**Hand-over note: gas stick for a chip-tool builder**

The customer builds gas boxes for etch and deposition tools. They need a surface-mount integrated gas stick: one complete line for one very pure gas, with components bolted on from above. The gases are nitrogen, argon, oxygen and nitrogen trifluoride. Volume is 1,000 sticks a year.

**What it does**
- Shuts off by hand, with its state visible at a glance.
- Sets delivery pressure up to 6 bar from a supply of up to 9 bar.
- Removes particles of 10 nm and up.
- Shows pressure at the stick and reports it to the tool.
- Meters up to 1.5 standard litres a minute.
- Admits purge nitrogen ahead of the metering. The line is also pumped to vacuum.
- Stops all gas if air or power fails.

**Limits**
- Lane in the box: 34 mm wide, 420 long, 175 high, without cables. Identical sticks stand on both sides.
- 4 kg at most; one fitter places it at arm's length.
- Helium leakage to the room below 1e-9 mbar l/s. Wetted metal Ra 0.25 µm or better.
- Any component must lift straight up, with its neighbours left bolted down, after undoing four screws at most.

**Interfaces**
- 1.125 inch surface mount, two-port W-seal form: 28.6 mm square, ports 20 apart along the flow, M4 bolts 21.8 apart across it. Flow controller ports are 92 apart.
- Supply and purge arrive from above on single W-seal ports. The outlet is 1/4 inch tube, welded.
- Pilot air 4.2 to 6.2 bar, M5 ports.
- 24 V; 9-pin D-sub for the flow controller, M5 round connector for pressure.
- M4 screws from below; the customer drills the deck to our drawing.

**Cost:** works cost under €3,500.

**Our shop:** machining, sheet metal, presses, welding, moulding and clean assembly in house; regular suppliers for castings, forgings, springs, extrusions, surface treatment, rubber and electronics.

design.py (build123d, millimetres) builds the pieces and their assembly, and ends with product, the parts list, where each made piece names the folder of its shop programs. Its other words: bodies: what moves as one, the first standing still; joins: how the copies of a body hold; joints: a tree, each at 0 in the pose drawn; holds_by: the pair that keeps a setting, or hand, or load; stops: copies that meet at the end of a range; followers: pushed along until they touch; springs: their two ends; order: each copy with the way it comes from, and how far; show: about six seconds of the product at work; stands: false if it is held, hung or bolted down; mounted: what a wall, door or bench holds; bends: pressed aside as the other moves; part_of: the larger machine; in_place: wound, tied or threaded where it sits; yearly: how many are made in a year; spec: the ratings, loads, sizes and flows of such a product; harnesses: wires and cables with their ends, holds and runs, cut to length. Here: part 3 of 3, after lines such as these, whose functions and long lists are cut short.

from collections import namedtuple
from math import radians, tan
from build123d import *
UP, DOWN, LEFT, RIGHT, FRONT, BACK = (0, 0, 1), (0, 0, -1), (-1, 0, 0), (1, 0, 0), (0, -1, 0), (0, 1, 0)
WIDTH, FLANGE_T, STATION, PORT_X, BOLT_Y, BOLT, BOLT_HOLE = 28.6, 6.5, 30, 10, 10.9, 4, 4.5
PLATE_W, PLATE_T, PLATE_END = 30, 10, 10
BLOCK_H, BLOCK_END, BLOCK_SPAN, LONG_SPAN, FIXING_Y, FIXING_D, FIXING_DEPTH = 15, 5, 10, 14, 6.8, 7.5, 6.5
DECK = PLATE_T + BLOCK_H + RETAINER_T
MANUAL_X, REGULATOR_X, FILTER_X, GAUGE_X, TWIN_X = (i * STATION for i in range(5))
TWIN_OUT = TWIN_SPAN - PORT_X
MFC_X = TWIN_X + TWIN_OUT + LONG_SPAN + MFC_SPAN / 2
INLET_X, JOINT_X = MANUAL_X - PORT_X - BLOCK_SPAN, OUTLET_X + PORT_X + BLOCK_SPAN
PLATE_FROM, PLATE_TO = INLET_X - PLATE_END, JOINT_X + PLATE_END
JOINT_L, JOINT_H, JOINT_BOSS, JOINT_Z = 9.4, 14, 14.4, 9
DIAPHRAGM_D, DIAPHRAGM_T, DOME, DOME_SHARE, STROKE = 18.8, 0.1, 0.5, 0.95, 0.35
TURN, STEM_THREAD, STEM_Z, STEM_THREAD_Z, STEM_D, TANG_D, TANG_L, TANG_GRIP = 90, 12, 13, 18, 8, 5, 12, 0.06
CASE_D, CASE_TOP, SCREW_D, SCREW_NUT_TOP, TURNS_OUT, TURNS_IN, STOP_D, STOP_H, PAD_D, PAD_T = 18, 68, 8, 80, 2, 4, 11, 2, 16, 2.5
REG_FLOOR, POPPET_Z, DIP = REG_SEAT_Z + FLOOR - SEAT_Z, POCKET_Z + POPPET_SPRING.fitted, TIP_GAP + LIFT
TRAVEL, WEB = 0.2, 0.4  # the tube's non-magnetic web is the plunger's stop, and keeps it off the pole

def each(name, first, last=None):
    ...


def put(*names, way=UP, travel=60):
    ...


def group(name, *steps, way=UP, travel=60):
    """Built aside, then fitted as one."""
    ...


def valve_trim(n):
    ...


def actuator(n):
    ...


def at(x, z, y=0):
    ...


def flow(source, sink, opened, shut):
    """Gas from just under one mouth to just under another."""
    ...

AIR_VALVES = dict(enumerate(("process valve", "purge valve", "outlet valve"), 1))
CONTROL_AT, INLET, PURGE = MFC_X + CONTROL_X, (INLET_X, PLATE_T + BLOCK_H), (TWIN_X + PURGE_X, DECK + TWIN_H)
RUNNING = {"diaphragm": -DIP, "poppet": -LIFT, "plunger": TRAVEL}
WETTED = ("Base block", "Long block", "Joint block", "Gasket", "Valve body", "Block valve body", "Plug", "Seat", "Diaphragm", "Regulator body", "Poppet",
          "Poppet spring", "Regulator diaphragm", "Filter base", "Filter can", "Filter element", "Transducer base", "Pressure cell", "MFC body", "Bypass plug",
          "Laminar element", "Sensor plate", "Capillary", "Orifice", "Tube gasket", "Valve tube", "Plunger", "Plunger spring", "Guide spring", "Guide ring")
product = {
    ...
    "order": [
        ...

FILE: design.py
        *group("transducer", put("Transducer base"), put("Pressure cell"), put("Transducer housing"), put("Transducer board"),
               group("head", put("Transducer head"), put("Breather", way=LEFT), put("Signal plug", way=LEFT)), put("Transducer cap"), put("Display"), travel=130),
        *group("block valve", put("Block valve body"), put("Plug-1", "Plug-2", way=RIGHT), valve_trim(2), valve_trim(3), actuator(1), actuator(2), travel=130),
        *group("outlet valve", put("Valve body-2"), valve_trim(4), actuator(3), put("Elbow washer"), put("Air elbow")), put("Joint block"),
        # The flange bolts come in from the sides, under the actuators, and take a ball-end key
        *[{"put": each("Flange bolt", 1, 24)[i::2], "path": [[0, 0, 12.2], [0, side * 30, 0]]} for i, side in enumerate((-1, 1))],
        put(*each("Long bolt", 1, 2)),
        *group("flow controller", put("MFC body"), put("Laminar element", way=LEFT), put("Bypass plug", way=LEFT), put("Plug-3", way=RIGHT),
               put("Gasket-16", "Gasket-17"),
               group("flow sensor", put("Sensor plate"), put("Capillary"), {"put": each("Sensor winding", 1, 2), "in_place": "wound"}), put("Sensor hood"),
               put(*each("Sensor screw", 1, 4)), put("Sensor grommet"),
               put("Orifice"), put("Tube gasket"),
               group("control valve", put("Valve tube"), put("Pole"), put("Plunger spring", way=DOWN),
                     group("armature", put("Plunger"), put("Guide spring-2"), put("Guide ring-2", way=DOWN), put("Guide spring-1", way=DOWN), way=DOWN),
                     put("Guide ring-1", way=DOWN)),
               put("Solenoid coil"), put("Pillar"), put("MFC board", way=BACK), put(*each("Board screw", 1, 2), way=BACK),
               put("Cover", travel=120), put(*each("Cover screw", 1, 2), way=BACK),
               put("Lid shim"), group("lid", put("Lid"), put("D-sub"), put(*each("Jack post", 1, 2))), put("Lid screw"), travel=130),
        put(*each("Long bolt", 3, 6), travel=130)],
    "show": [
        {"move": {"handle": -TURN, **{name: -STROKE for name in AIR_VALVES.values()}}, "seconds": 1},
        {"move": {"handle": 0}, "seconds": 1},
        {"move": {"knob": -360 * TURNS_IN}, "seconds": 3},
        {"move": {"process valve": 0, "outlet valve": 0, "plunger": TRAVEL, "diaphragm": -DIP}, "seconds": 1}],
    "spec": {
        "size": [PLATE_TO - PLATE_FROM, PLATE_W, None], "grams": 3500, "bar": 10, "volts": 24, "watts": 4, "range_c": [5, 50],
        "meets": ["N2", "Ar", "O2", "NF3"],
        "wetted": [name + "-1" for name in WETTED], "vacuum": ["Valve body-2", "Joint block-1"], "mbar": 0.01,
        "work": [{"drive": "handle", "by": "hand", "out": "button", "travel": STROKE, "newtons": 200}],
        "loads": [{"in": "Filter can-1", "bar": 10}, {"in": "Valve tube-1", "bar": 10}, {"in": "Cylinder-1", "bar": 6.2}],
        # The square stations have the two-port W-seal form of the 1.125 platform (ports and bolts 20 apart along the flow), not the C-seal form
        "mates": [["MFC body-1", "MFC down port", at(MFC_X, DECK), DOWN], ["Long block-1", "MFC down port base", at(MFC_X, PLATE_T + BLOCK_H), UP],
                  ["Valve body-1", "surface mount 1.125 part", at(MANUAL_X, DECK), DOWN],
                  ["Base block-2", "surface mount 1.125 base", at(REGULATOR_X, PLATE_T + BLOCK_H), UP],
                  ["Base block-1", "W-seal port", at(*INLET), UP], ["Block valve body-1", "W-seal port", at(*PURGE), UP],
                  ["Joint block-1", "weld socket 1/4", at(JOINT_X + JOINT_L / 2, DECK + JOINT_Z), RIGHT], ["Cylinder-1", "M5"]],
        "flows": [flow(INLET, (JOINT_X + 2, DECK + JOINT_Z + 1.5), RUNNING, {**RUNNING, "outlet valve": -STROKE}),
                  flow(INLET, (REGULATOR_X - PORT_X, DECK + 3), {"handle": 0}, {"handle": -TURN, "button": -STROKE}),
                  flow(PURGE, (TWIN_X + TWIN_OUT, DECK + 3), {"purge valve": 0}, {"purge valve": -STROKE})]},
}
